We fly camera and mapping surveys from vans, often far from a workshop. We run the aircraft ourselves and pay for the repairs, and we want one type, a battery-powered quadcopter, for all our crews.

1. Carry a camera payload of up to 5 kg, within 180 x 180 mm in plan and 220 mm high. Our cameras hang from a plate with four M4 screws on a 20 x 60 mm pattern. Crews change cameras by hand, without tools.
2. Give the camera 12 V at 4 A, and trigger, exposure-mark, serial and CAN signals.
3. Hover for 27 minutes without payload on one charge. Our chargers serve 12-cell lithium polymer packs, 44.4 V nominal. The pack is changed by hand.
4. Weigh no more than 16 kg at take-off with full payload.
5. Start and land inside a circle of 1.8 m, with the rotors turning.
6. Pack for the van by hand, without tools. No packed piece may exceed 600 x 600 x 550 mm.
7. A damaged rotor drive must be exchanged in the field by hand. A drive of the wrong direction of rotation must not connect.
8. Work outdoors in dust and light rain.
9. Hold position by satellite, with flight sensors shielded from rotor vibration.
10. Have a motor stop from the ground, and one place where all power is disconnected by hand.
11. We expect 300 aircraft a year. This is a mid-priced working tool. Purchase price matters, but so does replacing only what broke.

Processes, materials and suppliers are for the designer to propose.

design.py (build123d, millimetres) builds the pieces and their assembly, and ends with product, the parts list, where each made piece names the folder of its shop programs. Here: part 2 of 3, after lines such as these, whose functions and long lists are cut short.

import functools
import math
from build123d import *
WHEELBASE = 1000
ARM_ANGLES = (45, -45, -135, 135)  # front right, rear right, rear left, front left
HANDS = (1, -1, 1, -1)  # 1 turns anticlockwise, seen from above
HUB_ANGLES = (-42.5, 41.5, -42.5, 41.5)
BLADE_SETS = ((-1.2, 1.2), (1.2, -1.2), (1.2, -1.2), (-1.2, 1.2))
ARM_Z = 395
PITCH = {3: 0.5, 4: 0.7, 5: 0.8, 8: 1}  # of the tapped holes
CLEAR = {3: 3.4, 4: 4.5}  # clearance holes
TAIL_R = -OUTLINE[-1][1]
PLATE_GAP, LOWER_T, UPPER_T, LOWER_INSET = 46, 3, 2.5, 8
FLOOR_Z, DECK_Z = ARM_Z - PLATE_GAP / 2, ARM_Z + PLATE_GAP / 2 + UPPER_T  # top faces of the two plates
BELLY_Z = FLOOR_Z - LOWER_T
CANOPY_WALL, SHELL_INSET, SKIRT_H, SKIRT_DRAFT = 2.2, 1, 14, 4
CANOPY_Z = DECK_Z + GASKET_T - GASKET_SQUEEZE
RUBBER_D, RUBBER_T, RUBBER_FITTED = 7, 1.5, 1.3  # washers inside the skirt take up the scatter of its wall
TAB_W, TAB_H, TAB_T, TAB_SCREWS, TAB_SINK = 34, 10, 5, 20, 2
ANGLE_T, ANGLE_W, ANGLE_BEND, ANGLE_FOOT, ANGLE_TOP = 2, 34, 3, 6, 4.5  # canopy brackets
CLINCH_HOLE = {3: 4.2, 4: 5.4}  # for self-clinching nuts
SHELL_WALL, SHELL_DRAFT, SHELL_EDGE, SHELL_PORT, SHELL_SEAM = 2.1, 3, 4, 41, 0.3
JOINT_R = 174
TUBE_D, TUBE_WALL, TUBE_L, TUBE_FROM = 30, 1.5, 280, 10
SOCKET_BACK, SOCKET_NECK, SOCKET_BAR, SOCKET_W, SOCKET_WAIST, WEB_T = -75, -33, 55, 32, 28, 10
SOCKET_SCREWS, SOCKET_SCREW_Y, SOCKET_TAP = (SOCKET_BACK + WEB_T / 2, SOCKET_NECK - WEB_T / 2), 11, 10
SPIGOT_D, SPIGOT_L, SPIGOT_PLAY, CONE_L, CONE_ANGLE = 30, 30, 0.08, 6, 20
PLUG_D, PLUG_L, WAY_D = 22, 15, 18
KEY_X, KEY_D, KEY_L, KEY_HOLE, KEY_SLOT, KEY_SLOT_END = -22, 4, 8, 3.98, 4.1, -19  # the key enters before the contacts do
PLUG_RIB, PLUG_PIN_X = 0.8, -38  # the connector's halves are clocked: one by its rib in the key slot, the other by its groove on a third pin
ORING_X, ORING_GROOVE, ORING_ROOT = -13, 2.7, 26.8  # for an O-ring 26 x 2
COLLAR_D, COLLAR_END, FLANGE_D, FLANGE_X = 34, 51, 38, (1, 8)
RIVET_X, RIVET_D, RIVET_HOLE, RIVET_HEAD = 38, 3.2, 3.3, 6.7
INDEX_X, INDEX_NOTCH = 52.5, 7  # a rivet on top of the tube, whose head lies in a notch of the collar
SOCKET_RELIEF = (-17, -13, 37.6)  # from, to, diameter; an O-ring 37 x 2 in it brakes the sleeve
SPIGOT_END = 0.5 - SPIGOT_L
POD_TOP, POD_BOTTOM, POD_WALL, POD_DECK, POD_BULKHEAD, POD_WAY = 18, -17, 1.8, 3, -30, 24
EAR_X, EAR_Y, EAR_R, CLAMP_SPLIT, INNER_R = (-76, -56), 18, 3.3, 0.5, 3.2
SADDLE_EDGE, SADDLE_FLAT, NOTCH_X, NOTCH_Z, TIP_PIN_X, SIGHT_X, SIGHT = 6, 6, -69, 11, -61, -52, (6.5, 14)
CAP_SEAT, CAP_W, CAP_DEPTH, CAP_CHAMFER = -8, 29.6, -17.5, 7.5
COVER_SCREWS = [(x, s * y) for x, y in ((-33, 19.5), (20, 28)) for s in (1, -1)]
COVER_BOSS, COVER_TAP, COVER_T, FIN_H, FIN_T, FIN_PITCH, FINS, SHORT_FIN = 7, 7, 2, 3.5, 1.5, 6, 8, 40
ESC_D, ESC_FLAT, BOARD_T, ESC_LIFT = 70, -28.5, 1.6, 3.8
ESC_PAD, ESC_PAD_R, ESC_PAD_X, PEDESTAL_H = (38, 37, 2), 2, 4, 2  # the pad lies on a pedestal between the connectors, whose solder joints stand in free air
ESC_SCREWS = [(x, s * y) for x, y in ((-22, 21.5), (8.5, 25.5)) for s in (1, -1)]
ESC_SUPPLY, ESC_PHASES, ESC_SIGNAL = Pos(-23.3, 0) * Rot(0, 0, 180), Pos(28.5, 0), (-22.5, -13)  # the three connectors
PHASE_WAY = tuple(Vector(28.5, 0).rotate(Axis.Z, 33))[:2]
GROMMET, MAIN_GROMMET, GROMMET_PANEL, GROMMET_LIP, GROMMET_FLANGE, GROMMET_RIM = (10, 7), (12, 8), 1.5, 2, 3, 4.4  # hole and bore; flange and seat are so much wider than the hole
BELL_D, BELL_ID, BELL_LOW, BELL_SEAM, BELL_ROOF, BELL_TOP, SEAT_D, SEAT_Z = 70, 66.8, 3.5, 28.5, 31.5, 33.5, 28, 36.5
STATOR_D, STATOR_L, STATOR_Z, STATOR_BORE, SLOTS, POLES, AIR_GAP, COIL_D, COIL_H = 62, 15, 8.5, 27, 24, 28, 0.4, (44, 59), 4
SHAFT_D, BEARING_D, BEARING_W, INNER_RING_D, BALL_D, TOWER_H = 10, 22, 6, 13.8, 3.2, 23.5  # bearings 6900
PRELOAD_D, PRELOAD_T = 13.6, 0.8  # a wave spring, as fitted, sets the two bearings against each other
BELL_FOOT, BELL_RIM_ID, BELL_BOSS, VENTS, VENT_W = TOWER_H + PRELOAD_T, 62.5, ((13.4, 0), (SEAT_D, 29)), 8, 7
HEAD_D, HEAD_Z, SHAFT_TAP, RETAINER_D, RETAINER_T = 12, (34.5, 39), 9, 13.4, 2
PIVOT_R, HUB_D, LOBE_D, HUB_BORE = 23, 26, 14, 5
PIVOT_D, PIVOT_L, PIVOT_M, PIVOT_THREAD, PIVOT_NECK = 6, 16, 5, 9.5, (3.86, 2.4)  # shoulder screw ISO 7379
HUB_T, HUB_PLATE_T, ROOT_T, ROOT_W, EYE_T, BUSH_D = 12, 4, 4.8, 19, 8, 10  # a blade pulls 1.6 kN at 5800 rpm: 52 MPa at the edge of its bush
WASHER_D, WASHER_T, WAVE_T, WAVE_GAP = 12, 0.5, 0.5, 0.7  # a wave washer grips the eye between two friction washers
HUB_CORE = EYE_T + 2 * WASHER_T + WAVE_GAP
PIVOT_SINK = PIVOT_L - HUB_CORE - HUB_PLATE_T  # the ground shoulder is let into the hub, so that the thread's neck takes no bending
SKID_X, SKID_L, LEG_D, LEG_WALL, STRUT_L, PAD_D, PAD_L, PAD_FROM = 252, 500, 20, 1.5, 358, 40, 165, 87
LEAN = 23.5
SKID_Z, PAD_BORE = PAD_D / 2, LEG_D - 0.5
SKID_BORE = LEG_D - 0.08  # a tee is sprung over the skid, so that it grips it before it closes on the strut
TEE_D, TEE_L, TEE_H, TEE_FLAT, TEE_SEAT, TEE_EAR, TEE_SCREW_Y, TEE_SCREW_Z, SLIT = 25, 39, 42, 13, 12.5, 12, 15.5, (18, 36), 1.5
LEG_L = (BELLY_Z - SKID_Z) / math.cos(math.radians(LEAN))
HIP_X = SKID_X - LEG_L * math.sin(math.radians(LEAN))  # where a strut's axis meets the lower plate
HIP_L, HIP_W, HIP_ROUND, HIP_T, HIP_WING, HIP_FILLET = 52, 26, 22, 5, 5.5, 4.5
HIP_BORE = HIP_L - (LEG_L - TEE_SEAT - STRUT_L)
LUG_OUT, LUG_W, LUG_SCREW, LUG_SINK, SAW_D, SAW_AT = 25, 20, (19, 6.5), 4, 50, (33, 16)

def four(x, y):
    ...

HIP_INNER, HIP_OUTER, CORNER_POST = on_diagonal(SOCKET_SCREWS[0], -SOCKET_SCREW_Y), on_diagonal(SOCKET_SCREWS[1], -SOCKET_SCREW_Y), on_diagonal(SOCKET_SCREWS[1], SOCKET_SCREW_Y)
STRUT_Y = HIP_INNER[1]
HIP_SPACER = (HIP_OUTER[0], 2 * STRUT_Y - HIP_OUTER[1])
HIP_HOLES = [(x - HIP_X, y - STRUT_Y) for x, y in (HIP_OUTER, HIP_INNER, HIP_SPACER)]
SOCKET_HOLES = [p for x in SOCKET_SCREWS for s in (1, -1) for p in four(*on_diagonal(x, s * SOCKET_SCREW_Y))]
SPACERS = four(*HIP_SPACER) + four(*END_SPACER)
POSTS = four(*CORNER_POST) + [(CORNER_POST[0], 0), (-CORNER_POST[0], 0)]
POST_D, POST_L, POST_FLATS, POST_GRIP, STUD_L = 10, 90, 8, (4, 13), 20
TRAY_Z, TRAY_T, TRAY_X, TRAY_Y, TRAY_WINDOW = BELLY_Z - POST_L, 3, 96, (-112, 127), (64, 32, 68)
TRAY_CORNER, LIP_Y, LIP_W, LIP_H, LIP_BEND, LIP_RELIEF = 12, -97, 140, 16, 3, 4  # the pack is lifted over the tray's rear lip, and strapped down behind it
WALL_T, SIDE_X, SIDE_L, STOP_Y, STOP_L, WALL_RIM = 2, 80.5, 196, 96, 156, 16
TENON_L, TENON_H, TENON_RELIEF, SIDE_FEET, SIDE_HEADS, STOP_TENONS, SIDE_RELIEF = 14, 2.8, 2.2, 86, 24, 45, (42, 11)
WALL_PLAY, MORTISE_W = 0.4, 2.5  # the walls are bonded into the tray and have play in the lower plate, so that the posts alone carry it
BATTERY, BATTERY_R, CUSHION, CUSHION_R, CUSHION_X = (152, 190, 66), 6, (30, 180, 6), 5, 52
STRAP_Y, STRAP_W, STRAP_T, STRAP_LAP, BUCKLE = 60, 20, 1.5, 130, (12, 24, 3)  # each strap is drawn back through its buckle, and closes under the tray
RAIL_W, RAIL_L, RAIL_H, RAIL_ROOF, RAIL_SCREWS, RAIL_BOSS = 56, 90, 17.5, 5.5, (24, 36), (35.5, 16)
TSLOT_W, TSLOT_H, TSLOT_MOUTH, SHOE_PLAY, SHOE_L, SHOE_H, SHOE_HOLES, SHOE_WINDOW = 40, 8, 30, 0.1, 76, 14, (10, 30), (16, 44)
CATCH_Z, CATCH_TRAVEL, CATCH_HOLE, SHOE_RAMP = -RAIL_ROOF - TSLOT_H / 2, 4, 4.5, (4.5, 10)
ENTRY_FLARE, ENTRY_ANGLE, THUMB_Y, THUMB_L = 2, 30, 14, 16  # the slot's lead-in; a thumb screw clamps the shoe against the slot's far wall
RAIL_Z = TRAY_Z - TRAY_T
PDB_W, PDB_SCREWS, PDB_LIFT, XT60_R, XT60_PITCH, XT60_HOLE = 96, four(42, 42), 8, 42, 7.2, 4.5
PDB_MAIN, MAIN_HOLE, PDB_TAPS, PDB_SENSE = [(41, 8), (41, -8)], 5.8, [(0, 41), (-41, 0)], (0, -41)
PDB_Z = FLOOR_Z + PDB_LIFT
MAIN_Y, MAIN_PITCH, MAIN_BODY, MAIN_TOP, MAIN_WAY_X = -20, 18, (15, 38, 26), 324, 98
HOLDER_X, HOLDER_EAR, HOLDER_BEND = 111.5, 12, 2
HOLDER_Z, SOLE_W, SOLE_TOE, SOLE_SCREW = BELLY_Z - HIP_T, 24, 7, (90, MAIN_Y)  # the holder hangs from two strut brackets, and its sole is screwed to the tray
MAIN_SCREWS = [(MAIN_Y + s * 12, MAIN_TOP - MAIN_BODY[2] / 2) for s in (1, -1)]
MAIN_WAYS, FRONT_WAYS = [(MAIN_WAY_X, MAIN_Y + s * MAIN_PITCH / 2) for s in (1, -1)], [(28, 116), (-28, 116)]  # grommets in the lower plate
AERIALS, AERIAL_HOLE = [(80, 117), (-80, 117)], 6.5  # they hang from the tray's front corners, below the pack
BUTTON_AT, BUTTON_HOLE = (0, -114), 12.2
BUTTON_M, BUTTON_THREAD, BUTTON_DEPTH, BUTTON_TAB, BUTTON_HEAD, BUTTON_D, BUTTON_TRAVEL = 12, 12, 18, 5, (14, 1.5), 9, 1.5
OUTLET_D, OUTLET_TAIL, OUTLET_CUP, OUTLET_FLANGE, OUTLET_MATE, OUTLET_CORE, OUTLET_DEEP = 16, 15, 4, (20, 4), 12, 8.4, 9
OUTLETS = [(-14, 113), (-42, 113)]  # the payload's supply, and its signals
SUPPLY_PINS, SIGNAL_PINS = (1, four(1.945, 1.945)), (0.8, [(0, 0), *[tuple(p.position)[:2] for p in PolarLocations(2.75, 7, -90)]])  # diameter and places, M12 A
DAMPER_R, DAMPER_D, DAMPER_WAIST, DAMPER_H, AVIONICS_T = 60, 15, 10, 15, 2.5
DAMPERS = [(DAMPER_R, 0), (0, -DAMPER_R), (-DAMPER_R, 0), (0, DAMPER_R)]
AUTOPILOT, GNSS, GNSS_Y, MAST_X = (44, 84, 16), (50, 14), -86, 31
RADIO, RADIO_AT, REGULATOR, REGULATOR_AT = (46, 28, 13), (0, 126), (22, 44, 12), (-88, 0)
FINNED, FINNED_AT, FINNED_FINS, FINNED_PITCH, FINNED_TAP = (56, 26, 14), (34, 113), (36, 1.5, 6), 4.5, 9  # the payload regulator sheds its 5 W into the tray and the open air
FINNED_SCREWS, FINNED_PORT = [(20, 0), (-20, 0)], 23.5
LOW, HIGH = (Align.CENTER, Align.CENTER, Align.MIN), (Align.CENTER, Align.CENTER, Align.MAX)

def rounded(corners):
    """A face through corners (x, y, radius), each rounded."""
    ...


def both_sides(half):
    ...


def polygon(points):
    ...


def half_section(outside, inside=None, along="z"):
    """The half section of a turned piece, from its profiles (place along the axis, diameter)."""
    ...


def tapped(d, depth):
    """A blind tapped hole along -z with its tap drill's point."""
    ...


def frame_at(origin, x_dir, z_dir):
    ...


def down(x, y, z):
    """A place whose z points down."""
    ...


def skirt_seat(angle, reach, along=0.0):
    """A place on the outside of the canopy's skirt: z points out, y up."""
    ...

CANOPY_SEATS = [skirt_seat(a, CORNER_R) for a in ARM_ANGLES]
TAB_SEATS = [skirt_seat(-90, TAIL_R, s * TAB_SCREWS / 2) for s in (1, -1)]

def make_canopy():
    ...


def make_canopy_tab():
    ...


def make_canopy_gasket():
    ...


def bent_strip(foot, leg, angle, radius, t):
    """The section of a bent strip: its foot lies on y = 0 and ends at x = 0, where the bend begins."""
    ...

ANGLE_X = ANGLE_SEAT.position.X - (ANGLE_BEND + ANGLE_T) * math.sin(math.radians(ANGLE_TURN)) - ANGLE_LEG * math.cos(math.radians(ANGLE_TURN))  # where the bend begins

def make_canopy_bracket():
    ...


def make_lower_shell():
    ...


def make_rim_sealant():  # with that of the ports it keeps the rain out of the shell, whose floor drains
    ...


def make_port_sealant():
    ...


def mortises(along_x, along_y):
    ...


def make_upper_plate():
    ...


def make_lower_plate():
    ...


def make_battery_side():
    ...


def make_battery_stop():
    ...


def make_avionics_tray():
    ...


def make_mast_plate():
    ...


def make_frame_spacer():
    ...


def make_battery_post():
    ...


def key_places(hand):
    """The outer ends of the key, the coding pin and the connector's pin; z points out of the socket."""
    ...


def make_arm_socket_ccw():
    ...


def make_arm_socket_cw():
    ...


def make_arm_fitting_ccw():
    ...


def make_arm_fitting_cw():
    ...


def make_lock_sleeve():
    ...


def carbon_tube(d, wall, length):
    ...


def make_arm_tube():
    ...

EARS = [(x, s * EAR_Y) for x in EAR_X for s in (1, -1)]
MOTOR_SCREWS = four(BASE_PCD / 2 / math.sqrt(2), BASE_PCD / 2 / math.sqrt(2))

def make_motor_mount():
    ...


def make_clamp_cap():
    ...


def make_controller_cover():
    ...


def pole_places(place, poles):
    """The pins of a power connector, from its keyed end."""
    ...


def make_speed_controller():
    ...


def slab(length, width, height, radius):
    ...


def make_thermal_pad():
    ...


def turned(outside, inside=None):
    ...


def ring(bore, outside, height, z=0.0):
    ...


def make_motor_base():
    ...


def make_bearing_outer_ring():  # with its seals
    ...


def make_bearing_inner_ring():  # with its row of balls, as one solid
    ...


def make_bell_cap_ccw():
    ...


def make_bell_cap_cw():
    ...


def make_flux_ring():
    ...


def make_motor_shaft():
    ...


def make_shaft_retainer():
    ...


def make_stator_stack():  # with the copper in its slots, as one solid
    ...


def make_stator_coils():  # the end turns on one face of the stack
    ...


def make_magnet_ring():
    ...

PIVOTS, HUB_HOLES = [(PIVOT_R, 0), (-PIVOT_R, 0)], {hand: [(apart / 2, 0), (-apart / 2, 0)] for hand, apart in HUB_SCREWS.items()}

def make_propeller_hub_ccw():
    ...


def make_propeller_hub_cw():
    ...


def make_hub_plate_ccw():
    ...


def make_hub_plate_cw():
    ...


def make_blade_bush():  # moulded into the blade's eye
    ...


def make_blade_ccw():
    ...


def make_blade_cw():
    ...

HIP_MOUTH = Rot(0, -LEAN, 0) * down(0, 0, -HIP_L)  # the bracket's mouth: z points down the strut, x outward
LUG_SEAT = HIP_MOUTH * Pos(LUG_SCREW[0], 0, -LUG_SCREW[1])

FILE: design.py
def make_strut_bracket():
    """Its origin is where the strut's axis meets the lower plate."""
    at = lambda out, along: (lambda p: (p.X, p.Z))((HIP_MOUTH * Pos(out, 0, along - HIP_L)).position)
    meets = lambda out, z: at(out, (out * math.sin(math.radians(LEAN)) - z) / math.cos(math.radians(LEAN)))
    half, (wing_x, wing_y), heel = HIP_W / 2, HIP_HOLES[0], HIP_HOLES[1][0]
    toe, crook = meets(half, -HIP_T)[0], at(half, HIP_L - HIP_ROUND - 5)
    flange = [(heel - HIP_WING, half - 2, 4), (wing_x - HIP_WING / 2, wing_y + HIP_WING, 4), (wing_x + HIP_WING, wing_y + HIP_WING, 4), (toe, half + 2, 2)]
    with BuildPart() as bracket:
        with BuildSketch():
            add(rounded(flange + [(x, -y, r) for x, y, r in flange[::-1]]))
        extrude(amount=-HIP_T)
        with BuildSketch(Plane.XZ) as side:
            add(polygon([(heel, 0), (heel, -HIP_T), meets(-half, -HIP_T), at(-half, HIP_L - HIP_ROUND), at(LUG_OUT, HIP_L - HIP_ROUND),
                         at(LUG_OUT, HIP_L - HIP_ROUND - 1.5), crook, (toe, -HIP_T), (toe, 0)]))
            for corner in (meets(-half, -HIP_T), crook):
                fillet(side.vertices().sort_by_distance((*corner, 0))[0], HIP_FILLET)
        extrude(amount=half, both=True)
        with BuildSketch(Plane(HIP_MOUTH)) as collar:
            Circle(half - 0.5)
            with Locations((LUG_OUT / 2, 0)):
                RectangleRounded(LUG_OUT, LUG_W, 1.5)
            fillet([v for v in collar.vertices() if 2 < v.X < half and abs(abs(v.Y) - LUG_W / 2) < 0.01], 5.5)
        extrude(amount=-HIP_ROUND)
        with Locations(HIP_MOUTH):
            Cylinder(LEG_D / 2, HIP_BORE, align=HIGH, mode=Mode.SUBTRACT)
            Cone(LEG_D / 2, LEG_D / 2 + 0.5, 0.5, align=HIGH, mode=Mode.SUBTRACT)
        with BuildSketch(Plane(HIP_MOUTH * Rot(90, 0, 0))):  # the saw's slit
            with Locations((SAW_AT[0], 0)):
                SlotCenterToCenter(2 * SAW_AT[1], SAW_D, rotation=90)
        extrude(amount=SLIT / 2, both=True, mode=Mode.SUBTRACT)
        with Locations(LUG_SEAT * Rot(-90, 0, 0) * Pos(0, 0, LUG_W / 2)):
            CounterBoreHole(CLEAR[4] / 2, 4, LUG_SINK, LUG_W)
        with Locations(*HIP_HOLES):
            Hole(CLEAR[4] / 2, HIP_T)
    return bracket.part


TEE_SCREWS = [(s * TEE_SCREW_Y, z) for z in TEE_SCREW_Z for s in (1, -1)]


def tee_socket():
    """The strut's socket, with an ear on each side."""
    with BuildSketch() as socket:
        Circle(TEE_D / 2 - 0.2)
        RectangleRounded(TEE_EAR, TEE_L - 0.4, 1)
        fillet([v for v in socket.vertices() if abs(abs(v.X) - TEE_EAR / 2) < 0.01 and abs(v.Y) < TEE_D / 2], INNER_R)
    return socket.sketch


def make_skid_tee():
    """z runs up the strut, y along the skid."""
    socket = tee_socket()
    with BuildPart() as tee:
        with BuildSketch(Plane.XZ):
            Circle(TEE_D / 2)
            Rectangle(TEE_D, TEE_FLAT, align=(Align.CENTER, Align.MIN))
        extrude(amount=TEE_L / 2, both=True)
        with BuildSketch(Plane.XY.offset(TEE_FLAT)):
            add(socket)
        extrude(amount=TEE_H - TEE_FLAT)
        Cylinder(SKID_BORE / 2, TEE_L, rotation=(90, 0, 0), mode=Mode.SUBTRACT)
        revolve(half_section([(TEE_SEAT, LEG_D), (TEE_H - 0.5, LEG_D), (TEE_H, LEG_D + 1)]), Axis.Z, mode=Mode.SUBTRACT)
        Box(SLIT, TEE_L, TEE_H, align=LOW, mode=Mode.SUBTRACT)  # four screws draw it shut on strut and skid
        for d, way in ((CLEAR[3], 1), (3, -1)):  # M3 in the far cheek
            with BuildSketch(Plane.YZ):
                with Locations(*TEE_SCREWS):
                    Circle(d / 2)
            extrude(amount=way * TEE_EAR / 2, mode=Mode.SUBTRACT)
    return tee.part


def make_skid_pad():
    return ring(PAD_BORE, PAD_D, PAD_L)  # stretched over the skid


def make_skid_plug():
    crest = LEG_D - 2 * LEG_WALL + 0.08
    ribs = [p for z in (-2.4, -4.8, -7.2, -9.6) for p in ((z + 0.9, 14.6), (z + 0.9, crest), (z, crest), (z, 14.6))]
    return turned([(3, LEG_D - 2.4), (1.8, LEG_D), (0, LEG_D), (0, 14.6), *ribs, (-11, 14.6)], [(3, 0), (0, 0), (0, 12.2), (-11, 12.2)])


# ======== Payload mount and battery
LIP_ROOT = LIP_Y + LIP_BEND  # where the bend begins


def tray_blank(tongue):
    """The tray lying flat, with a tongue of this length for its lip."""
    (rear, front), side, nook = TRAY_Y, LIP_W / 2, LIP_RELIEF / 2 - 0.1
    with BuildSketch() as blank:
        add(rounded(both_sides([(TRAY_X - TRAY_CORNER, front, 8), (TRAY_X, front - TRAY_CORNER, 8), (TRAY_X, rear, 8), (side + LIP_RELIEF, rear, 4),
                                (side + LIP_RELIEF, LIP_ROOT + LIP_RELIEF, nook), (side, LIP_ROOT + LIP_RELIEF, nook), (side, LIP_ROOT - tongue, 4)])))
        with Locations(*mortises([(STOP_TENONS, STOP_Y), (-STOP_TENONS, STOP_Y)], four(SIDE_X, SIDE_FEET))):
            SlotCenterToCenter(TENON_L + 0.2, MORTISE_W, mode=Mode.SUBTRACT)
        with Locations(*mortises([], four((BATTERY[0] + STRAP_T) / 2, STRAP_Y))):
            SlotCenterToCenter(STRAP_W + 1, 2 * STRAP_T, mode=Mode.SUBTRACT)
        with Locations((0, TRAY_WINDOW[2]), (0, -TRAY_WINDOW[2])):
            RectangleRounded(*TRAY_WINDOW[:2], 8, mode=Mode.SUBTRACT)
        screws = POSTS + four(*RAIL_SCREWS) + [SOLE_SCREW] + [(FINNED_AT[0] + x, FINNED_AT[1] + y) for x, y in FINNED_SCREWS]
        for d, places in ((CLEAR[4], screws), (OUTLET_D + 0.2, OUTLETS), (AERIAL_HOLE, AERIALS)):
            with Locations(*places):
                Circle(d / 2, mode=Mode.SUBTRACT)
    return blank.sketch


def make_battery_tray():  # under pack and payload it sags 0.15 and bears 12 MPa for each g
    blank = tray_blank(LIP_H)
    with BuildPart() as tray:
        with BuildSketch():
            add(blank)
            with Locations((0, LIP_ROOT)):
                Rectangle(LIP_W + LIP_RELIEF, 2 * LIP_H, align=(Align.CENTER, Align.MAX), mode=Mode.SUBTRACT)
        extrude(amount=TRAY_T)
        with BuildSketch(Plane((0, LIP_ROOT, 0), (0, -1, 0), (-1, 0, 0))):
            add(bent_strip(1, LIP_H - LIP_BEND, 90, LIP_BEND, TRAY_T))
        extrude(amount=LIP_W / 2, both=True)
        fillet(tray.edges().filter_by(Axis.Y).group_by(Axis.Z)[-1], 4)
    return tray.part


def make_payload_rail():
    with BuildPart() as rail:
        with BuildSketch() as outline:
            RectangleRounded(RAIL_W, RAIL_L, 3)
            with Locations((-RAIL_BOSS[0] / 2, 0)):  # carries the catch
                RectangleRounded(RAIL_BOSS[0], RAIL_BOSS[1], 1)
            fillet([v for v in outline.vertices() if abs(v.X + RAIL_W / 2) < 0.01 and abs(v.Y) < RAIL_BOSS[1]], 5.5)
        extrude(amount=-RAIL_H)
        with Locations((0, 0, -RAIL_ROOF)):
            Box(TSLOT_W, RAIL_L, TSLOT_H, align=HIGH, mode=Mode.SUBTRACT)
            Box(TSLOT_MOUTH, RAIL_L, RAIL_H, align=HIGH, mode=Mode.SUBTRACT)
        with BuildSketch(Plane((0, -RAIL_L / 2, CATCH_Z), (1, 0, 0), (0, 1, 0))):
            SlotCenterToCenter(TSLOT_W - TSLOT_H, TSLOT_H + 2 * ENTRY_FLARE)
        extrude(amount=(ENTRY_FLARE + 1) / math.tan(math.radians(ENTRY_ANGLE)), taper=ENTRY_ANGLE, mode=Mode.SUBTRACT)
        with Locations(*four(*RAIL_SCREWS)):
            add(tapped(4, SOCKET_TAP), mode=Mode.SUBTRACT)
        with Locations((0, (SHOE_L + KEY_D) / 2)):  # the stop pin
            Hole(KEY_HOLE / 2, RAIL_ROOF)
        with Locations(Pos(-TSLOT_W / 2, 0, CATCH_Z) * Rot(0, -90, 0)):
            Cylinder(4, RAIL_W, align=LOW, mode=Mode.SUBTRACT)  # M8 x 1
        with Locations(Pos(TSLOT_W / 2, THUMB_Y, CATCH_Z) * Rot(0, 90, 0)):
            Cylinder(2, RAIL_W, align=LOW, mode=Mode.SUBTRACT)  # M4
    return rail.part


def make_payload_shoe():  # its origin is the middle of its head
    head, flank, end = TSLOT_H - 2 * SHOE_PLAY, TSLOT_W / 2 - SHOE_PLAY, SHOE_L / 2
    ramp = [(flank - SHOE_RAMP[0], end, 1), (flank, end - SHOE_RAMP[1], 5)]  # pushes the catch's pin back
    with BuildPart() as shoe:
        with BuildSketch(Plane.XY.offset(head / 2)):
            add(rounded(both_sides(ramp + [(x, -y, r) for x, y, r in ramp[::-1]])))
        extrude(amount=-head)
        with BuildSketch(Plane.XY.offset(head / 2)):
            RectangleRounded(TSLOT_MOUTH - 1, SHOE_L, 3)
        extrude(amount=-SHOE_H)
        with BuildSketch():
            RectangleRounded(*SHOE_WINDOW, 5.5)
            with Locations(*four(*SHOE_HOLES)):
                Circle(2)  # M4, for the payload
        extrude(amount=SHOE_H, both=True, mode=Mode.SUBTRACT)
        Cylinder(CATCH_HOLE / 2, TSLOT_W, rotation=(0, 90, 0), mode=Mode.SUBTRACT)  # through both flanks: the shoe latches either way round
    return shoe.part


def make_catch_body():  # index plunger M8 x 1
    with BuildPart() as body:
        revolve(half_section([(-15, 6.8), (-14.4, 8), (0, 8)]), Axis.Z)
        with BuildSketch():
            RegularPolygon(5, 6, major_radius=False)
        extrude(amount=5)
        Hole(KEY_D / 2 + 0.03)
    return body.part


def make_catch_pin():
    return turned([(-15 - CATCH_TRAVEL, KEY_D - 0.6), (-14.7 - CATCH_TRAVEL, KEY_D), (5.3, KEY_D), (5.3, 11), (11, 11.5), (14.6, 17), (16.4, 18), (18.2, 16.8), (21, 10), (22.3, 3)])


def make_thumb_screw():  # knurled, M4, with a collar
    head, disc, height, collar, grooves = 16, 3.5, 9.5, 8, 46
    with BuildPart() as piece:
        revolve(half_section([(-THUMB_L, 3.2), (0.4 - THUMB_L, 4), (0, 4), (0, collar), (height - disc, collar), (height - disc, head - 0.8), (height - disc + 0.4, head),
                              (height - 0.4, head), (height, head - 0.8)]), Axis.Z)
        with Locations((0, 0, height - disc / 2)), PolarLocations(head / 2, grooves):
            Box(0.6, 0.6, disc, rotation=(0, 0, 45), mode=Mode.SUBTRACT)
    return piece.part


def make_battery():
    with BuildPart() as pack:
        Box(*BATTERY, align=LOW)
        fillet(pack.edges(), BATTERY_R)
    return pack.part


def make_battery_cushion():
    return slab(*CUSHION, CUSHION_R)


def make_battery_strap():  # z = 0 under the tray
    x, top = BATTERY[0] / 2, TRAY_T + CUSHION[2] + BATTERY[2]
    loop = lambda t: rounded(both_sides([(x + t, top + t, BATTERY_R + t), (x + t, -t, 0.5 + t)]))
    with BuildPart() as strap:
        with BuildSketch(Plane.XZ):
            add(loop(STRAP_T))
            add(loop(0), mode=Mode.SUBTRACT)
        extrude(amount=STRAP_W / 2, both=True)
        with Locations((-BUCKLE[0] / 2, 0, -STRAP_T)):
            Box(STRAP_LAP, STRAP_W, STRAP_T, align=HIGH)
        with Locations((STRAP_LAP / 2, 0, -STRAP_T)):
            Box(*BUCKLE, align=HIGH)
    return strap.part


# ======== Electrics
HOLDER_WEB = HOLDER_X - HOLDER_BEND - ANGLE_T  # where the bend begins
HOLDER_FOOT, HOLDER_SOLE = HOLDER_WEB - HIP_SPACER[0] + HOLDER_EAR / 2, HOLDER_WEB - SOLE_SCREW[0] + SOLE_TOE
HOLDER_H = HOLDER_Z - TRAY_Z


def holder_outline():
    """The web between the two right-hand strut brackets, as (y, depth below them, corner radius)."""
    out, inner, low, high = HIP_SPACER[1] + HOLDER_EAR / 2, HIP_SPACER[1] - HOLDER_EAR / 2, HOLDER_Z - MAIN_TOP + MAIN_BODY[2], HOLDER_Z - MAIN_TOP
    fore, aft, ankle = MAIN_Y + SOLE_W / 2, MAIN_Y - SOLE_W / 2, HOLDER_H - 10
    return [(out, 0, 2), (out, high / 2, 8), (MAIN_Y + MAIN_BODY[1], low, 8), (fore, ankle, 5), (fore, HOLDER_H, 2), (aft, HOLDER_H, 2), (aft, ankle, 5), (-out, low, 8),
            (-out, 0, 2), (-inner, 0, 2), (-inner, high, 4), (MAIN_Y + MAIN_BODY[1], high, 8), (inner, high / 2 - 4, 8), (inner, 0, 2)]


def make_connector_holder():  # its origin is where the bend begins, on the brackets
    upper, lower = (bent_strip(foot, HOLDER_H / 2, 90, HOLDER_BEND, ANGLE_T) for foot in (HOLDER_FOOT, HOLDER_SOLE))
    beyond = {0: -5, HOLDER_H: HOLDER_H + 5}
    with BuildPart() as holder:
        with BuildSketch(Plane((0, 0, 0), (1, 0, 0), (0, 1, 0))):
            add(upper)
            add(lower.mirror(Plane.XZ.offset(-HOLDER_H / 2)))
        extrude(amount=STRUT_Y, both=True)
        with BuildSketch(Plane((0, 0, 0), (0, 1, 0), (-1, 0, 0))):
            add(rounded([(y, beyond.get(z, z), r) for y, z, r in holder_outline()]))
        extrude(amount=2 * HOLDER_SOLE, both=True, mode=Mode.INTERSECT)
        fillet([e for e in holder.edges().filter_by(Axis.Z) if e.center().X < -1], 2)
        with Locations(*[(x - HOLDER_WEB, y) for x, y in SPACERS[:2]]):
            Hole(CLEAR[4] / 2)
        with Locations((SOLE_SCREW[0] - HOLDER_WEB, SOLE_SCREW[1])):
            Hole(CLINCH_HOLE[4] / 2)
        with Locations(*[Pos(0, y, z - HOLDER_Z) * Rot(0, 90, 0) for y, z in MAIN_SCREWS]):
            Hole(CLEAR[3] / 2)
    return holder.part


XT60_PLACES = [Rot(0, 0, a) * Pos(XT60_R, 0, 0) for a in ARM_ANGLES]


def make_power_board():
    with BuildPart() as board:
        with BuildSketch():
            RectangleRounded(PDB_W, PDB_W, 6)
        extrude(amount=BOARD_T)
        for d, places in ((3.2, PDB_SCREWS), (MAIN_HOLE, PDB_MAIN), (XT60_HOLE, [pin for place in XT60_PLACES for pin in pole_places(place, 2)])):
            with Locations(*places):
                Hole(d / 2)
    return board.part


PAIR_W, PAIR_BASE, PAIR_NOSE, PAIR_H, PAIR_SHROUD, PAIR_TAILS = 8.2, 8, 7, 23, 0.9, 3  # a mated pair of power connectors on a board


def keyed_outline(poles, less=0.0):
    """The outline of an XT60, or with three poles of an MR60: two corners are cut off at the first pole's end."""
    x, y = PAIR_W / 2 - less, poles * XT60_PITCH / 2 + 0.6 - less
    return polygon(both_sides([(x, y), (x, 2.8 - y - less / 2), (x - 2.7 + less / 2, -y)]))


def board_half(poles, female):
    """The live side of each pair is the female one, whose nose enters the other's shroud."""
    with BuildPart() as half:
        extrude(keyed_outline(poles), PAIR_BASE if female else PAIR_BASE + PAIR_NOSE)
        extrude(keyed_outline(poles, PAIR_SHROUD).moved(Pos(0, 0, PAIR_BASE)), PAIR_NOSE, mode=Mode.ADD if female else Mode.SUBTRACT)
        with Locations(*pole_places(Pos(), poles)):
            Cylinder(XT60_HOLE / 2 - 0.15, PAIR_TAILS, align=HIGH)
    return half.part


def lead_half(poles, female):
    with BuildPart() as half:
        extrude(keyed_outline(poles).moved(Pos(0, 0, PAIR_NOSE * female)), PAIR_H - PAIR_BASE - PAIR_NOSE * female)
        extrude(keyed_outline(poles, PAIR_SHROUD), PAIR_NOSE, mode=Mode.ADD if female else Mode.SUBTRACT)
    return half.part


def make_power_socket():
    return board_half(2, True)


def make_power_plug():
    return lead_half(2, False)


def make_supply_header():
    return board_half(2, False)


def make_supply_plug():
    return lead_half(2, True)


def make_phase_socket():
    return board_half(3, True)


def make_phase_plug():
    return lead_half(3, False)


CONTACTS = [(4.5, -2, 3.5, 9), (-4.5, -2, 3.5, 9), (2, 5.5, 1, 5), (-2, 5.5, 1, 5)]  # y, z, diameter, length
CONTACT_TAPER, CONTACT_FUNNEL = 0.3, 0.6  # with the sockets' float they take up the 0.2 by which keys and bores can be off


def make_arm_plug():  # x = 0 on its mating face
    with BuildPart() as plug:
        with BuildSketch(Plane.YZ):
            Circle(PLUG_D / 2 - 0.03)
        extrude(amount=PLUG_L)
        Box(KEY_SLOT_END - SPIGOT_END - 0.5, KEY_D, PLUG_D / 2 + PLUG_RIB, align=(Align.MIN, Align.CENTER, Align.MIN))
        for y, z, d, length in CONTACTS:
            revolve(half_section([(-length, d - 2 * CONTACT_TAPER), (1 - length, d), (0, d)], along="x").moved(Pos(0, y, z)), Axis((0, y, z), (1, 0, 0)))
    return plug.part


def make_arm_receptacle():  # x = 0 on its mating face
    with BuildPart() as receptacle:
        with BuildSketch(Plane.YZ):
            Circle(PLUG_D / 2 - 0.03)
        extrude(amount=-PLUG_L)
        with Locations((PLUG_PIN_X + SPIGOT_L + KEY_D / 2 + 0.5, KEY_L + 0.2 - SOCKET_W / 2, 0)):
            Box(PLUG_L, KEY_L, KEY_SLOT, align=(Align.MAX, Align.MAX, Align.CENTER), mode=Mode.SUBTRACT)
        for y, z, d, length in CONTACTS:
            bore = [(-length, d + 0.06), (-CONTACT_FUNNEL, d + 0.06), (0, d + 2 * CONTACT_FUNNEL)]
            revolve(half_section(bore, along="x").moved(Pos(0, y, z)), Axis((0, y, z), (1, 0, 0)), mode=Mode.SUBTRACT)
    return receptacle.part


def make_main_socket():  # its origin is the middle of its top face
    with BuildPart() as socket:
        with BuildSketch():
            RectangleRounded(*MAIN_BODY[:2], 4)
        extrude(amount=-MAIN_BODY[2])
        with BuildSketch(Plane.XY.offset(-MAIN_BODY[2])):
            SlotOverall(MAIN_BODY[1] - 6, MAIN_BODY[0] - 4, rotation=90)
        extrude(amount=10, mode=Mode.SUBTRACT)
        with Locations(*[Pos(-MAIN_BODY[0] / 2, y - MAIN_Y, z - MAIN_TOP) * Rot(0, 90, 0) for y, z in MAIN_SCREWS]):
            Cylinder(1.5, 8, align=LOW, mode=Mode.SUBTRACT)  # M3 inserts
    return socket.part


def make_main_plug():
    with BuildPart() as plug:
        with BuildSketch():
            RectangleRounded(MAIN_BODY[0] - 1, MAIN_BODY[1] - 2, 4)
        extrude(amount=-20)
        with BuildSketch():
            SlotOverall(MAIN_BODY[1] - 6, MAIN_BODY[0] - 4, rotation=90)
        extrude(amount=10)
    return plug.part


def grommet(hole, bore):
    flange = hole + GROMMET_FLANGE
    lip = lambda z, s: [(z, hole), (z, flange), (z + s * 0.5, flange), (z + s * GROMMET_LIP, hole)]
    return turned(lip(-GROMMET_PANEL, -1)[::-1] + lip(0, 1), [(-GROMMET_PANEL - GROMMET_LIP, bore), (GROMMET_LIP, bore)])


def cased(size, ports):
    """A bought unit in its case, with a socket at each port (x, y, turn, width)."""
    with BuildPart() as unit:
        with BuildSketch():
            RectangleRounded(*size[:2], 3)
        extrude(amount=size[2])
        chamfer(unit.faces().sort_by(Axis.Z)[-1].edges(), 1)
        for x, y, turn, width in ports:
            with Locations(Pos(x, y, size[2] / 2) * Rot(0, 0, turn)):
                Box(6, width, 4.5, mode=Mode.SUBTRACT)
    return unit.part


ESC_PORTS = four(AUTOPILOT[0] / 2, 32)


def make_autopilot():
    x, y = AUTOPILOT[0] / 2, AUTOPILOT[1] / 2
    return cased(AUTOPILOT, [(*p, 0, 6) for p in ESC_PORTS] + [(-x, 16, 0, 9), (x, -16, 0, 9), (-x, -16, 0, 6), (12, y, 90, 8), (-12, y, 90, 8), (-12, -y, 90, 12)])


def make_radio():
    return cased(RADIO, [(12, -RADIO[1] / 2, 90, 8)])


def make_avionics_regulator():
    return cased(REGULATOR, [(0, s * REGULATOR[1] / 2, 90, 8) for s in (1, -1)])


def make_payload_regulator():  # its leads leave upward, at each end
    body = slab(*FINNED, 3)
    with BuildPart() as unit:
        add(body)
        with Locations((0, 0, FINNED[2])):
            with GridLocations(1, FINNED_PITCH, 1, 6):
                Box(*FINNED_FINS, align=LOW)
            with Locations((FINNED_PORT, 0), (-FINNED_PORT, 0)):
                Cylinder(3, 3, align=HIGH, mode=Mode.SUBTRACT)
        with Locations(*FINNED_SCREWS):
            Cylinder(2, FINNED_TAP, align=LOW, mode=Mode.SUBTRACT)  # M4
    return unit.part


def make_satellite_receiver():
    return turned([(0, GNSS[0]), (GNSS[1] - 4, GNSS[0]), (GNSS[1] - 1, GNSS[0] - 4), (GNSS[1], GNSS[0] - 12)])


def make_aerial():  # z = 0 under the plate
    return turned([(9, 6), (0, 6), (0, 10), (-22, 10), (-26, 8), (-72, 6.5), (-74, 4)])


def make_button_body():  # z = 0 on the panel's front
    with BuildPart() as body:
        Cylinder(BUTTON_HEAD[0] / 2, BUTTON_HEAD[1], align=LOW)
        chamfer(body.edges().sort_by(Axis.Z)[-1], 0.8)
        Cylinder(BUTTON_M / 2, BUTTON_THREAD, align=HIGH)
        Cylinder(BUTTON_M / 2 - 1, BUTTON_DEPTH, align=HIGH)
        with Locations((2.5, 0, -BUTTON_DEPTH), (-2.5, 0, -BUTTON_DEPTH)):
            Box(0.5, 2.2, BUTTON_TAB, align=HIGH)
            with Locations(Pos(0, 0, 2 - BUTTON_TAB) * Rot(0, 90, 0)):
                Cylinder(0.6, 1, mode=Mode.SUBTRACT)
        with Locations((0, 0, BUTTON_HEAD[1] - 2.6 - BUTTON_TRAVEL)):
            Cylinder(BUTTON_D / 2 + 0.1, 9, align=LOW, mode=Mode.SUBTRACT)
    return body.part


def make_arming_button():
    with BuildPart() as button:
        with Locations((0, 0, BUTTON_HEAD[1] - 2.5)):
            Cylinder(BUTTON_D / 2, 2.8, align=LOW)
        fillet(button.edges().sort_by(Axis.Z)[-1], 0.25)
    return button.part


def panel_nut(d, flats):  # z = 0 on the front of a panel 2 thick
    with BuildPart() as nut:
        with BuildSketch(Plane.XY.offset(-2)):
            RegularPolygon(flats / 2, 6, major_radius=False)
            Circle(d / 2 + 0.04, mode=Mode.SUBTRACT)
        extrude(amount=-3)
    return nut.part


def make_outlet_shell():  # circular connector M12 A; z = 0 on the panel's front
    with BuildPart() as shell:
        Cylinder(OUTLET_D / 2, OUTLET_TAIL, align=HIGH)
        Cylinder(OUTLET_FLANGE[0] / 2, OUTLET_FLANGE[1], align=LOW)
        chamfer(shell.faces().sort_by(Axis.Z)[-1].edges(), 0.4)
        Hole(OUTLET_MATE / 2)
    return shell.part


def outlet_insert(pin, places):
    length = OUTLET_TAIL + OUTLET_FLANGE[1]
    with BuildPart() as insert:
        with Locations((0, 0, -OUTLET_TAIL)):
            Cylinder(OUTLET_MATE / 2 - 0.03, length - OUTLET_DEEP, align=LOW)
            Cylinder(OUTLET_CORE / 2, length - 0.5, align=LOW)
        with Locations((0, OUTLET_CORE / 2, OUTLET_FLANGE[1])):  # the keyway
            Box(0.9, 0.7, 2 * OUTLET_DEEP, mode=Mode.SUBTRACT)
        with Locations(*places):
            Hole(pin / 2 + 0.23)
    return insert.part


def outlet_contacts(pin, places):
    tail, mouth = -OUTLET_TAIL - OUTLET_CUP, OUTLET_FLANGE[1] - 0.8
    with BuildPart() as contacts:
        with Locations(*[(x, y, tail) for x, y in places]):
            Cylinder(pin / 2 + 0.2, mouth - tail, align=LOW)
            Cylinder(pin / 2 + 0.02, OUTLET_CUP - 0.8, align=LOW, mode=Mode.SUBTRACT)
        with Locations(*[(x, y, mouth) for x, y in places]):
            Cylinder(pin / 2 + 0.02, OUTLET_DEEP, align=HIGH, mode=Mode.SUBTRACT)
    return contacts.part


def make_board_post():
    with BuildPart() as post:
        Cylinder(0.59 * 5.5, PDB_LIFT, align=LOW)
        chamfer(post.edges().filter_by(GeomType.CIRCLE), 0.44)
        with BuildSketch():
            RegularPolygon(5.5 / 2, 6, major_radius=False, rotation=30)
        extrude(amount=PDB_LIFT, mode=Mode.INTERSECT)
        Hole(1.5)  # M3
    return post.part


def make_damper():  # four carry the flight controller at 15 Hz in heave and under 29 Hz in roll and pitch, half the rotors' speed in hover
    waisted = [(0, DAMPER_D), (2, DAMPER_D), (5, DAMPER_WAIST), (DAMPER_H - 5, DAMPER_WAIST), (DAMPER_H - 2, DAMPER_D), (DAMPER_H, DAMPER_D)]
    return turned(waisted, [(0, 4), (4, 4), (4, 0), (DAMPER_H - 4, 0), (DAMPER_H - 4, 4), (DAMPER_H, 4)])


# ======== Standard fasteners
def screw(profile, key, key_depth):
    with BuildPart() as piece:
        revolve(half_section(profile), Axis.Z)
        with BuildSketch(Plane.XY.offset(profile[-1][0])):
            RegularPolygon(key / 2, 6, major_radius=False)
        extrude(amount=-key_depth, mode=Mode.SUBTRACT)
    return piece.part


def cap_screw(d, length):  # ISO 4762
    head, key = {3: (5.5, 2.5), 4: (7, 3)}[d]
    return screw([(-length, 0.77 * d), (0.12 * d - length, d), (0, d), (0, head), (0.9 * d, head), (d, 0.9 * head)], key, 0.55 * d)


def button_screw(d, length):  # ISO 7380
    head, key = 1.9 * d, {3: 2, 4: 2.5}[d]
    return screw([(-length, 0.77 * d), (0.12 * d - length, d), (0, d), (0, head), (0.08 * d, head), (0.22 * d, 0.91 * head), (0.42 * d, 0.7 * head), (0.55 * d, 0.44 * head)], key, 0.35 * d)

def make_pivot_screw():  # ISO 7379; z = 0 where its shoulder seats
    (neck, neck_l), shoulder, relief, relief_l, head, head_h = PIVOT_NECK, PIVOT_D - 0.02, 5.64, 2, 10, 4.5
    return screw([(-PIVOT_THREAD, PIVOT_M - 1), (0.5 - PIVOT_THREAD, PIVOT_M), (-neck_l, PIVOT_M), (-neck_l, neck), (0, neck), (0, shoulder - 0.3), (0.15, shoulder), (PIVOT_L - relief_l, shoulder),
                  (PIVOT_L - relief_l, relief), (PIVOT_L, relief), (PIVOT_L, head), (PIVOT_L + head_h - 0.4, head), (PIVOT_L + head_h, head - 0.8)], 3, 2.4)


def hexagon(d, flats, height, collar=0.0):
    """A nut or standoff; with a collar, a nylon-insert nut."""
    with BuildPart() as nut:
        with BuildSketch():
            RegularPolygon(flats / 2, 6, major_radius=False)
        extrude(amount=height)
        if collar:
            Cylinder(0.47 * flats, height + collar, align=LOW)
        Hole(d / 2)
    return nut.part


def make_dowel():  # ISO 2338
    return turned([(0, KEY_D - 0.8), (0.4, KEY_D), (KEY_L - 0.4, KEY_D), (KEY_L, KEY_D - 0.8)])


def clinch_nut(d):
    body, height = {3: (6.3, 1.5), 4: (7.9, 2)}[d]
    return turned([(-0.9, CLINCH_HOLE[d]), (0, CLINCH_HOLE[d]), (0, body), (height, body)], [(-0.9, d), (height, d)])


def o_ring(bore, cord):
    with BuildPart() as seal:
        Torus((bore + cord) / 2, cord / 2)
    return seal.part


def make_stud():  # ISO 4026
    return screw([(-STUD_L, 3.1), (0.5 - STUD_L, 4), (0, 4)], 2, 2.5)


def rivet(grip):  # blind rivet as set, with its mandrel
    return turned([(-grip - 4.5, 2.9), (-grip - 1.3, 4.6), (-grip - 0.1, RIVET_D), (0, RIVET_D), (0, RIVET_HEAD), (0.45, RIVET_HEAD), (1.3, 2.6)])


# ======== Places
ARMS = [Rot(0, 0, a) * Pos(0, 0, ARM_Z) for a in ARM_ANGLES]
JOINTS = [arm * Pos(JOINT_R) for arm in ARMS]
PODS = [arm * Pos(WHEELBASE / 2) for arm in ARMS]
MOTORS = [pod * Pos(0, 0, POD_TOP) for pod in PODS]
BELLS = [motor * Rot(0, 0, hub - a) for motor, hub, a in zip(MOTORS, HUB_ANGLES, ARM_ANGLES)]
ROOTS = [bell * Rot(0, 0, turn) * Pos(PIVOT_R, 0, SEAT_Z + HUB_T) * Rot(0, 0, off) for bell, offs in zip(BELLS, BLADE_SETS) for turn, off in zip((0, 180), offs)]
BLADES = {hand: [root * Pos(0, 0, WASHER_T + EYE_T / 2) for k, root in enumerate(ROOTS) if HANDS[k // 2] == hand] for hand in (1, -1)}
JOINTS_OF = {hand: [joint for joint, its in zip(JOINTS, HANDS) if its == hand] for hand in (1, -1)}
BELLS_OF = {hand: [bell for bell, its in zip(BELLS, HANDS) if its == hand] for hand in (1, -1)}
KEYS = [joint * place for joint, hand in zip(JOINTS, HANDS) for place in key_places(hand)]
HIPS = [Pos(x, y, BELLY_Z) * Rot(0, 0, 180 * (x < 0)) for x, y in four(HIP_X, STRUT_Y)]
TEES = [hip * Rot(0, -LEAN, 0) * Pos(0, 0, -LEG_L) for hip in HIPS]
SKID_ENDS = [frame_at((x, 0, SKID_Z), (1, 0, 0), (0, y, 0)) for x, y in four(SKID_X, 1)]
CANOPY, RAIL, ESC_Z = Pos(0, 0, CANOPY_Z), Pos(0, 0, RAIL_Z), POD_BOTTOM + ESC_LIFT
CATCH = RAIL * Pos(-RAIL_BOSS[0], 0, CATCH_Z) * Rot(0, -90, 0)
MAIN = Pos(HOLDER_X + MAIN_BODY[0] / 2, MAIN_Y, MAIN_TOP)
THUMB = RAIL * Pos(TSLOT_W / 2 - SHOE_PLAY + THUMB_L, THUMB_Y, CATCH_Z) * Rot(0, 90, 0)
BUTTON_SEAT, OUTLET_SEAT, SIGNAL_SEAT = down(*BUTTON_AT, BELLY_Z), *[down(*place, RAIL_Z) for place in OUTLETS]
ESC_TOPS = [pod * Pos(0, 0, ESC_Z + BOARD_T) for pod in PODS]
MASTS, MAST_Z, AVIONICS_Z = [(MAST_X, GNSS_Y), (-MAST_X, GNSS_Y)], DECK_Z + PLATE_GAP, DECK_Z + DAMPER_H

if __name__ == "__main__":
    m3x5, m3x6, m3x8, m3x12, m4x6, m4x10, m4x12 = (button_screw(d, length) for d, length in ((3, 5), (3, 6), (3, 8), (3, 12), (4, 6), (4, 10), (4, 12)))
    cap3x12, cap3x16, cap3x35, cap4x10, cap4x16, cap4x20, cap4x25 = (cap_screw(d, length) for d, length in ((3, 12), (3, 16), (3, 35), (4, 10), (4, 16), (4, 20), (4, 25)))
    nut3, nut4, dowel = hexagon(3, 5.5, 2.4, 1.6), hexagon(4, 7, 3.2, 1.8), make_dowel()
    copies = lambda piece, places: [place * piece for place in places]
    each = lambda frames, *places: [frame * place for frame in frames for place in places]
    level = lambda points, z, way=Pos: [way(x, y, z) for x, y in points]
    assembly = Compound(children=[
        Pos(0, 0, BELLY_Z) * make_lower_plate(),  # Lower plate-1
        Pos(0, 0, DECK_Z - UPPER_T) * make_upper_plate(),  # Upper plate-1
        Pos(0, 0, DECK_Z - UPPER_T) * make_lower_shell(),  # Lower shell-1
        *copies(make_frame_spacer(), level(SPACERS, FLOOR_Z) + level(MASTS, DECK_Z)),  # Frame spacer
        *copies(make_arm_socket_ccw(), JOINTS_OF[1]),  # Arm socket CCW
        *copies(make_arm_socket_cw(), JOINTS_OF[-1]),  # Arm socket CW
        Pos(0, 0, DECK_Z - UPPER_T) * make_rim_sealant(),  # Rim sealant-1
        *copies(make_port_sealant(), each(JOINTS, Pos(KEY_X) * Rot(0, 90, 0))),  # Port sealant
        *copies(dowel, each(KEYS, Pos(0, 0, -KEY_L))),  # Key pin
        *copies(make_arm_receptacle(), each(JOINTS, Pos(-SPIGOT_L))),  # Arm receptacle
        *copies(m4x10, level(SOCKET_HOLES[:8] + SPACERS, DECK_Z)),  # Deck screw
        *copies(m4x12, level(SOCKET_HOLES[8:], DECK_Z + ANGLE_T)),  # Corner screw
        *copies(m4x10, level(SOCKET_HOLES[:4], BELLY_Z, down)),  # Floor screw
        *copies(m4x12, level(SPACERS[4:], BELLY_Z - SHELL_WALL, down)),  # Shell screw
        Pos(0, 0, DECK_Z) * make_canopy_gasket(),  # Canopy gasket-1
        CANOPY * make_canopy(),  # Canopy-1
        *copies(make_canopy_bracket(), [Rot(0, 0, a) * Pos(ANGLE_X, 0, DECK_Z) for a in ARM_ANGLES]),  # Canopy bracket
        *copies(clinch_nut(3), [CANOPY * seat * down(0, 0, -CANOPY_WALL - RUBBER_FITTED - ANGLE_T) for seat in CANOPY_SEATS]),  # Clinch nut
        *copies(ring(3.2, RUBBER_D, RUBBER_T), [CANOPY * seat * down(0, 0, -CANOPY_WALL) for seat in CANOPY_SEATS + TAB_SEATS]),  # Rubber washer
        *copies(m3x8, each([CANOPY], *CANOPY_SEATS)),  # Canopy screw
        CANOPY * skirt_seat(-90, TAIL_R) * make_canopy_tab(),  # Canopy tab-1
        *copies(m3x12, [CANOPY * seat * Pos(0, 0, TAB_T - TAB_SINK) for seat in TAB_SEATS]),  # Tab screw
        *copies(nut3, [CANOPY * seat * down(0, 0, -CANOPY_WALL - RUBBER_FITTED) for seat in TAB_SEATS]),  # Tab nut
        *copies(make_arm_fitting_ccw(), JOINTS_OF[1]),  # Arm fitting CCW
        *copies(make_arm_fitting_cw(), JOINTS_OF[-1]),  # Arm fitting CW
        *copies(make_lock_sleeve(), JOINTS),  # Lock sleeve
        *copies(o_ring(26, 2), each(JOINTS, Pos(ORING_X) * Rot(0, 90, 0))),  # Arm O-ring
        *copies(o_ring(37, 2), each(JOINTS, Pos(sum(SOCKET_RELIEF[:2]) / 2) * Rot(0, 90, 0))),  # Sleeve O-ring
        *copies(make_arm_plug(), each(JOINTS, Pos(SPIGOT_END))),  # Arm plug
        *copies(make_arm_tube(), each(JOINTS, Pos(TUBE_FROM))),  # Arm tube
        *copies(rivet((COLLAR_D - TUBE_D) / 2 + TUBE_WALL), each(JOINTS, down(RIVET_X, 0, -COLLAR_D / 2))),  # Arm rivet
        *copies(rivet(TUBE_WALL), each(JOINTS, Pos(INDEX_X, 0, TUBE_D / 2))),  # Index rivet
        *copies(m3x5, each(PODS, Pos(TIP_PIN_X, 0, POD_TOP))),  # Pin screw
        *copies(make_motor_mount(), PODS),  # Motor mount
        *copies(make_clamp_cap(), PODS),  # Clamp cap
        *copies(cap3x16, each(PODS, *level(EARS, CAP_SEAT, down))),  # Clamp screw
        *copies(make_controller_cover(), each(PODS, Pos(0, 0, POD_BOTTOM))),  # Controller cover
        *copies(m3x8, each(PODS, *level(COVER_SCREWS, POD_BOTTOM - COVER_T, down))),  # Cover screw
        *copies(make_thermal_pad(), each(PODS, Pos(ESC_PAD_X, 0, POD_BOTTOM + PEDESTAL_H))),  # Thermal pad
        *copies(make_speed_controller(), each(PODS, Pos(0, 0, ESC_Z))),  # Speed controller
        *copies(m3x6, each(ESC_TOPS, *level(ESC_SCREWS, 0))),  # Controller screw
        *copies(make_supply_header(), each(ESC_TOPS, ESC_SUPPLY)),  # Supply header
        *copies(make_supply_plug(), each(ESC_TOPS, ESC_SUPPLY * Pos(0, 0, PAIR_BASE))),  # Supply plug
        *copies(make_phase_socket(), each(ESC_TOPS, ESC_PHASES)),  # Phase socket
        *copies(make_phase_plug(), each(ESC_TOPS, ESC_PHASES * Pos(0, 0, PAIR_BASE))),  # Phase plug
        *copies(grommet(*GROMMET), each(MOTORS, Pos(*PHASE_WAY, GROMMET_PANEL - POD_DECK)) + level(FRONT_WAYS, BELLY_Z + GROMMET_PANEL)),  # Grommet
        *copies(grommet(*MAIN_GROMMET), level(MAIN_WAYS, BELLY_Z + GROMMET_PANEL)),  # Main grommet
        *copies(make_motor_base(), MOTORS),  # Motor base
        *copies(cap4x10, each(MOTORS, *level(MOTOR_SCREWS, -POD_DECK, down))),  # Motor screw, thread lock
        *copies(make_stator_stack(), each(MOTORS, Pos(0, 0, STATOR_Z))),  # Motor stator
        *copies(make_stator_coils(), each(MOTORS, Pos(0, 0, STATOR_Z + STATOR_L), down(0, 0, STATOR_Z))),  # Motor winding
        *copies(make_bearing_outer_ring(), each(MOTORS, Pos(), Pos(0, 0, TOWER_H - BEARING_W))),  # Bearing outer ring
        *copies(make_bearing_inner_ring(), each(BELLS, Pos(), Pos(0, 0, TOWER_H - BEARING_W))),  # Bearing inner ring
        *copies(ring(SHAFT_D + 0.2, PRELOAD_D, PRELOAD_T), each(BELLS, Pos(0, 0, TOWER_H))),  # Preload spring
        *copies(make_motor_shaft(), BELLS),  # Motor shaft
        *copies(make_shaft_retainer(), each(BELLS, down(0, 0, 0))),  # Shaft retainer
        *copies(m4x10, each(BELLS, down(0, 0, -RETAINER_T))),  # Retainer screw, thread lock
        *copies(make_bell_cap_ccw(), BELLS_OF[1]),  # Bell cap CCW
        *copies(make_bell_cap_cw(), BELLS_OF[-1]),  # Bell cap CW
        *copies(make_flux_ring(), BELLS),  # Flux ring
        *copies(make_magnet_ring(), each(BELLS, down(0, 0, BELL_FOOT))),  # Rotor magnets
        *copies(make_propeller_hub_ccw(), each(BELLS_OF[1], Pos(0, 0, SEAT_Z))),  # Propeller hub CCW
        *copies(make_propeller_hub_cw(), each(BELLS_OF[-1], Pos(0, 0, SEAT_Z))),  # Propeller hub CW
        *copies(make_hub_plate_ccw(), each(BELLS_OF[1], Pos(0, 0, SEAT_Z + HUB_T + HUB_CORE))),  # Hub plate CCW
        *copies(make_hub_plate_cw(), each(BELLS_OF[-1], Pos(0, 0, SEAT_Z + HUB_T + HUB_CORE))),  # Hub plate CW
        *copies(cap3x35, [bell * place for bell, hand in zip(BELLS, HANDS) for place in level(HUB_HOLES[hand], SEAT_Z + HUB_T + HUB_CORE + HUB_PLATE_T)]),  # Hub screw, thread lock
        *copies(make_pivot_screw(), each(ROOTS, Pos(0, 0, -PIVOT_SINK))),  # Pivot screw, thread lock
        *copies(ring(PIVOT_D + 0.4, WASHER_D, WASHER_T), each(ROOTS, Pos(), Pos(0, 0, WASHER_T + EYE_T))),  # Blade washer
        *copies(ring(PIVOT_D + 0.4, WASHER_D, WAVE_T), each(ROOTS, Pos(0, 0, HUB_CORE - (WAVE_GAP + WAVE_T) / 2))),  # Wave washer
        *copies(make_blade_bush(), each(ROOTS, Pos(0, 0, WASHER_T + EYE_T / 2))),  # Blade bush
        *copies(make_blade_ccw(), BLADES[1]),  # Propeller blade CCW
        *copies(make_blade_cw(), BLADES[-1]),  # Propeller blade CW
        *copies(make_strut_bracket(), HIPS),  # Strut bracket
        *copies(cap4x16, level(four(*HIP_OUTER) + four(*HIP_INNER) + SPACERS[2:4], HOLDER_Z, down)),  # Bracket screw
        *copies(cap4x20, level(SPACERS[:2], HOLDER_Z - ANGLE_T, down)),  # Holder screw
        *copies(cap4x25, each(HIPS, LUG_SEAT * Rot(-90, 0, 0) * Pos(0, 0, LUG_W / 2 - LUG_SINK))),  # Pinch screw
        *copies(nut4, each(HIPS, LUG_SEAT * Rot(90, 0, 0) * Pos(0, 0, LUG_W / 2))),  # Pinch nut
        *copies(carbon_tube(LEG_D, LEG_WALL, STRUT_L), each(TEES, Pos(0, 0, TEE_SEAT))),  # Strut
        *copies(make_skid_tee(), TEES),  # Skid tee
        *copies(cap3x12, each(TEES, *[Pos(TEE_EAR / 2, y, z) * Rot(0, 90, 0) for y, z in TEE_SCREWS])),  # Tee screw
        *copies(carbon_tube(LEG_D, LEG_WALL, SKID_L), each(SKID_ENDS[::3], Pos(0, 0, -SKID_L / 2))),  # Skid
        *copies(make_skid_pad(), each(SKID_ENDS, Pos(0, 0, PAD_FROM))),  # Skid pad
        *copies(make_skid_plug(), each(SKID_ENDS, Pos(0, 0, SKID_L / 2))),  # Skid plug
        *copies(make_battery_post(), level(POSTS, TRAY_Z)),  # Battery post
        *copies(make_stud(), level(POSTS[:4], BELLY_Z + (LOWER_T - STUD_L) / 2, down)),  # Post stud
        *copies(m4x10, level(POSTS[4:], FLOOR_Z)),  # Post screw
        RAIL * make_battery_tray(),  # Battery tray-1
        *copies(m4x10, level(POSTS, RAIL_Z, down)),  # Tray screw
        *copies(make_battery_side(), [frame_at((s * SIDE_X - WALL_T / 2, 0, TRAY_Z), (0, 1, 0), (1, 0, 0)) for s in (1, -1)]),  # Battery side
        frame_at((0, STOP_Y + WALL_T / 2, TRAY_Z), (1, 0, 0), (0, -1, 0)) * make_battery_stop(),  # Battery stop-1
        *copies(make_battery_cushion(), level([(CUSHION_X, 0), (-CUSHION_X, 0)], TRAY_Z)),  # Battery cushion
        Pos(0, 0, TRAY_Z + CUSHION[2]) * make_battery(),  # Battery-1
        *copies(make_battery_strap(), level([(0, STRAP_Y), (0, -STRAP_Y)], RAIL_Z)),  # Battery strap
        RAIL * make_payload_rail(),  # Payload rail-1
        *copies(m4x10, level(four(*RAIL_SCREWS), TRAY_Z)),  # Rail screw
        RAIL * Pos(0, (SHOE_L + KEY_D) / 2, CATCH_Z) * dowel,  # Stop pin-1
        RAIL * Pos(0, 0, CATCH_Z) * make_payload_shoe(),  # Payload shoe-1
        CATCH * make_catch_body(),  # Catch body-1
        CATCH * make_catch_pin(),  # Catch pin-1
        THUMB * make_thumb_screw(),  # Thumb screw-1
        OUTLET_SEAT * make_outlet_shell(),  # Outlet shell-1
        OUTLET_SEAT * outlet_insert(*SUPPLY_PINS),  # Outlet insert-1
        OUTLET_SEAT * outlet_contacts(*SUPPLY_PINS),  # Outlet contacts-1
        OUTLET_SEAT * Pos(0, 0, 2 - TRAY_T) * panel_nut(OUTLET_D, 19),  # Outlet nut-1
        SIGNAL_SEAT * make_outlet_shell(),  # Signal shell-1
        SIGNAL_SEAT * outlet_insert(*SIGNAL_PINS),  # Signal insert-1
        SIGNAL_SEAT * outlet_contacts(*SIGNAL_PINS),  # Signal contacts-1
        SIGNAL_SEAT * Pos(0, 0, 2 - TRAY_T) * panel_nut(OUTLET_D, 19),  # Signal nut-1
        Pos(HOLDER_WEB, 0, HOLDER_Z) * make_connector_holder(),  # Connector holder-1
        down(*SOLE_SCREW, RAIL_Z) * m4x10,  # Sole screw-1
        Pos(*SOLE_SCREW, TRAY_Z + ANGLE_T) * clinch_nut(4),  # Sole nut-1
        MAIN * make_main_socket(),  # Main socket-1
        MAIN * Pos(0, 0, -MAIN_BODY[2]) * make_main_plug(),  # Main plug-1
        *copies(m3x8, [Pos(HOLDER_X - ANGLE_T, y, z) * Rot(0, -90, 0) for y, z in MAIN_SCREWS]),  # Connector screw
        *copies(make_board_post(), level(PDB_SCREWS, FLOOR_Z)),  # Board post
        Pos(0, 0, PDB_Z) * make_power_board(),  # Power board-1
        *copies(m3x5, level(PDB_SCREWS, PDB_Z + BOARD_T)),  # Board screw
        *copies(m3x6, level(PDB_SCREWS, BELLY_Z, down)),  # Board post screw
        *copies(make_power_socket(), each([Pos(0, 0, PDB_Z + BOARD_T)], *XT60_PLACES)),  # Power socket
        *copies(make_power_plug(), each([Pos(0, 0, PDB_Z + BOARD_T + PAIR_BASE)], *XT60_PLACES)),  # Power plug
        *copies(make_damper(), level(DAMPERS, DECK_Z)),  # Damper
        *copies(m4x6, level(DAMPERS, DECK_Z - UPPER_T, down) + level(DAMPERS, AVIONICS_Z + AVIONICS_T)),  # Damper screw
        Pos(0, 0, AVIONICS_Z) * make_avionics_tray(),  # Avionics tray-1
        Pos(0, 0, AVIONICS_Z + AVIONICS_T) * make_autopilot(),  # Flight controller-1
        Pos(0, GNSS_Y, MAST_Z) * make_mast_plate(),  # Mast plate-1
        *copies(m4x10, level(MASTS, DECK_Z - UPPER_T, down) + level(MASTS, MAST_Z + AVIONICS_T)),  # Mast screw
        Pos(0, GNSS_Y, MAST_Z + AVIONICS_T) * make_satellite_receiver(),  # Satellite receiver-1
        Pos(*RADIO_AT, DECK_Z) * make_radio(),  # Radio-1
        Pos(*FINNED_AT, TRAY_Z) * make_payload_regulator(),  # Payload regulator-1
        *copies(m4x10, each([Pos(*FINNED_AT)], *level(FINNED_SCREWS, RAIL_Z, down))),  # Regulator screw
        Pos(*REGULATOR_AT, DECK_Z) * make_avionics_regulator(),  # Avionics regulator-1
        *copies(make_aerial(), level(AERIALS, RAIL_Z)),  # Aerial
        *copies(hexagon(6, 8, 2), level(AERIALS, TRAY_Z)),  # Aerial nut
        BUTTON_SEAT * make_button_body(),  # Button body-1
        BUTTON_SEAT * make_arming_button(),  # Arming button-1
        BUTTON_SEAT * Pos(0, 0, 2 - LOWER_T) * panel_nut(BUTTON_M, 14),  # Button nut-1
    ])

    # ======== The product
    def of(name, k, n=1):
        """The n copies of a piece that belong to arm, rotor or leg k (from 0)."""
        return [f"{name}-{k * n + i + 1}" for i in range(n)]

    def handed(name, k):
        """The copy of a handed piece that belongs to arm k."""
        return f"{name} {'CCW' if HANDS[k] > 0 else 'CW'}-{k // 2 + 1}"

    def all_of(name, count, first=1):
        return [f"{name}-{i}" for i in range(first, first + count)]

    def point(place, x=0, y=0, z=0):
        return [round(v, 2) for v in (place * Pos(x, y, z)).position]

    def way(place, x=0, y=0, z=0):
        return [round(v, 5) for v in (place * Pos(x, y, z)).position - place.position]

    def thread(male, d, start, end, pitch=None):
        return {"male": male, "d": d, "pitch": pitch or PITCH[d], "from": list(start), "to": list(end)}

    def made(folder, material, finish, **more):
        return {"folder": folder, "material": material, "finish": finish, **more}

    def bought(name, material, finish, grams, **more):
        return {"bought": name, "material": material, "finish": finish, "grams": grams, **more}

    def put(copies, source, travel, **more):
        return {"put": copies if isinstance(copies, list) else [copies], "from": list(source), "travel": travel, **more}

    ALLOY, LAMINATE, SHEET, BLACK, CARBON = "aluminium 6061-T6", "phenolic laminate", "aluminium 5052-H32", "#1f1f21 anodised aluminium", "#2a2a2c plastic"
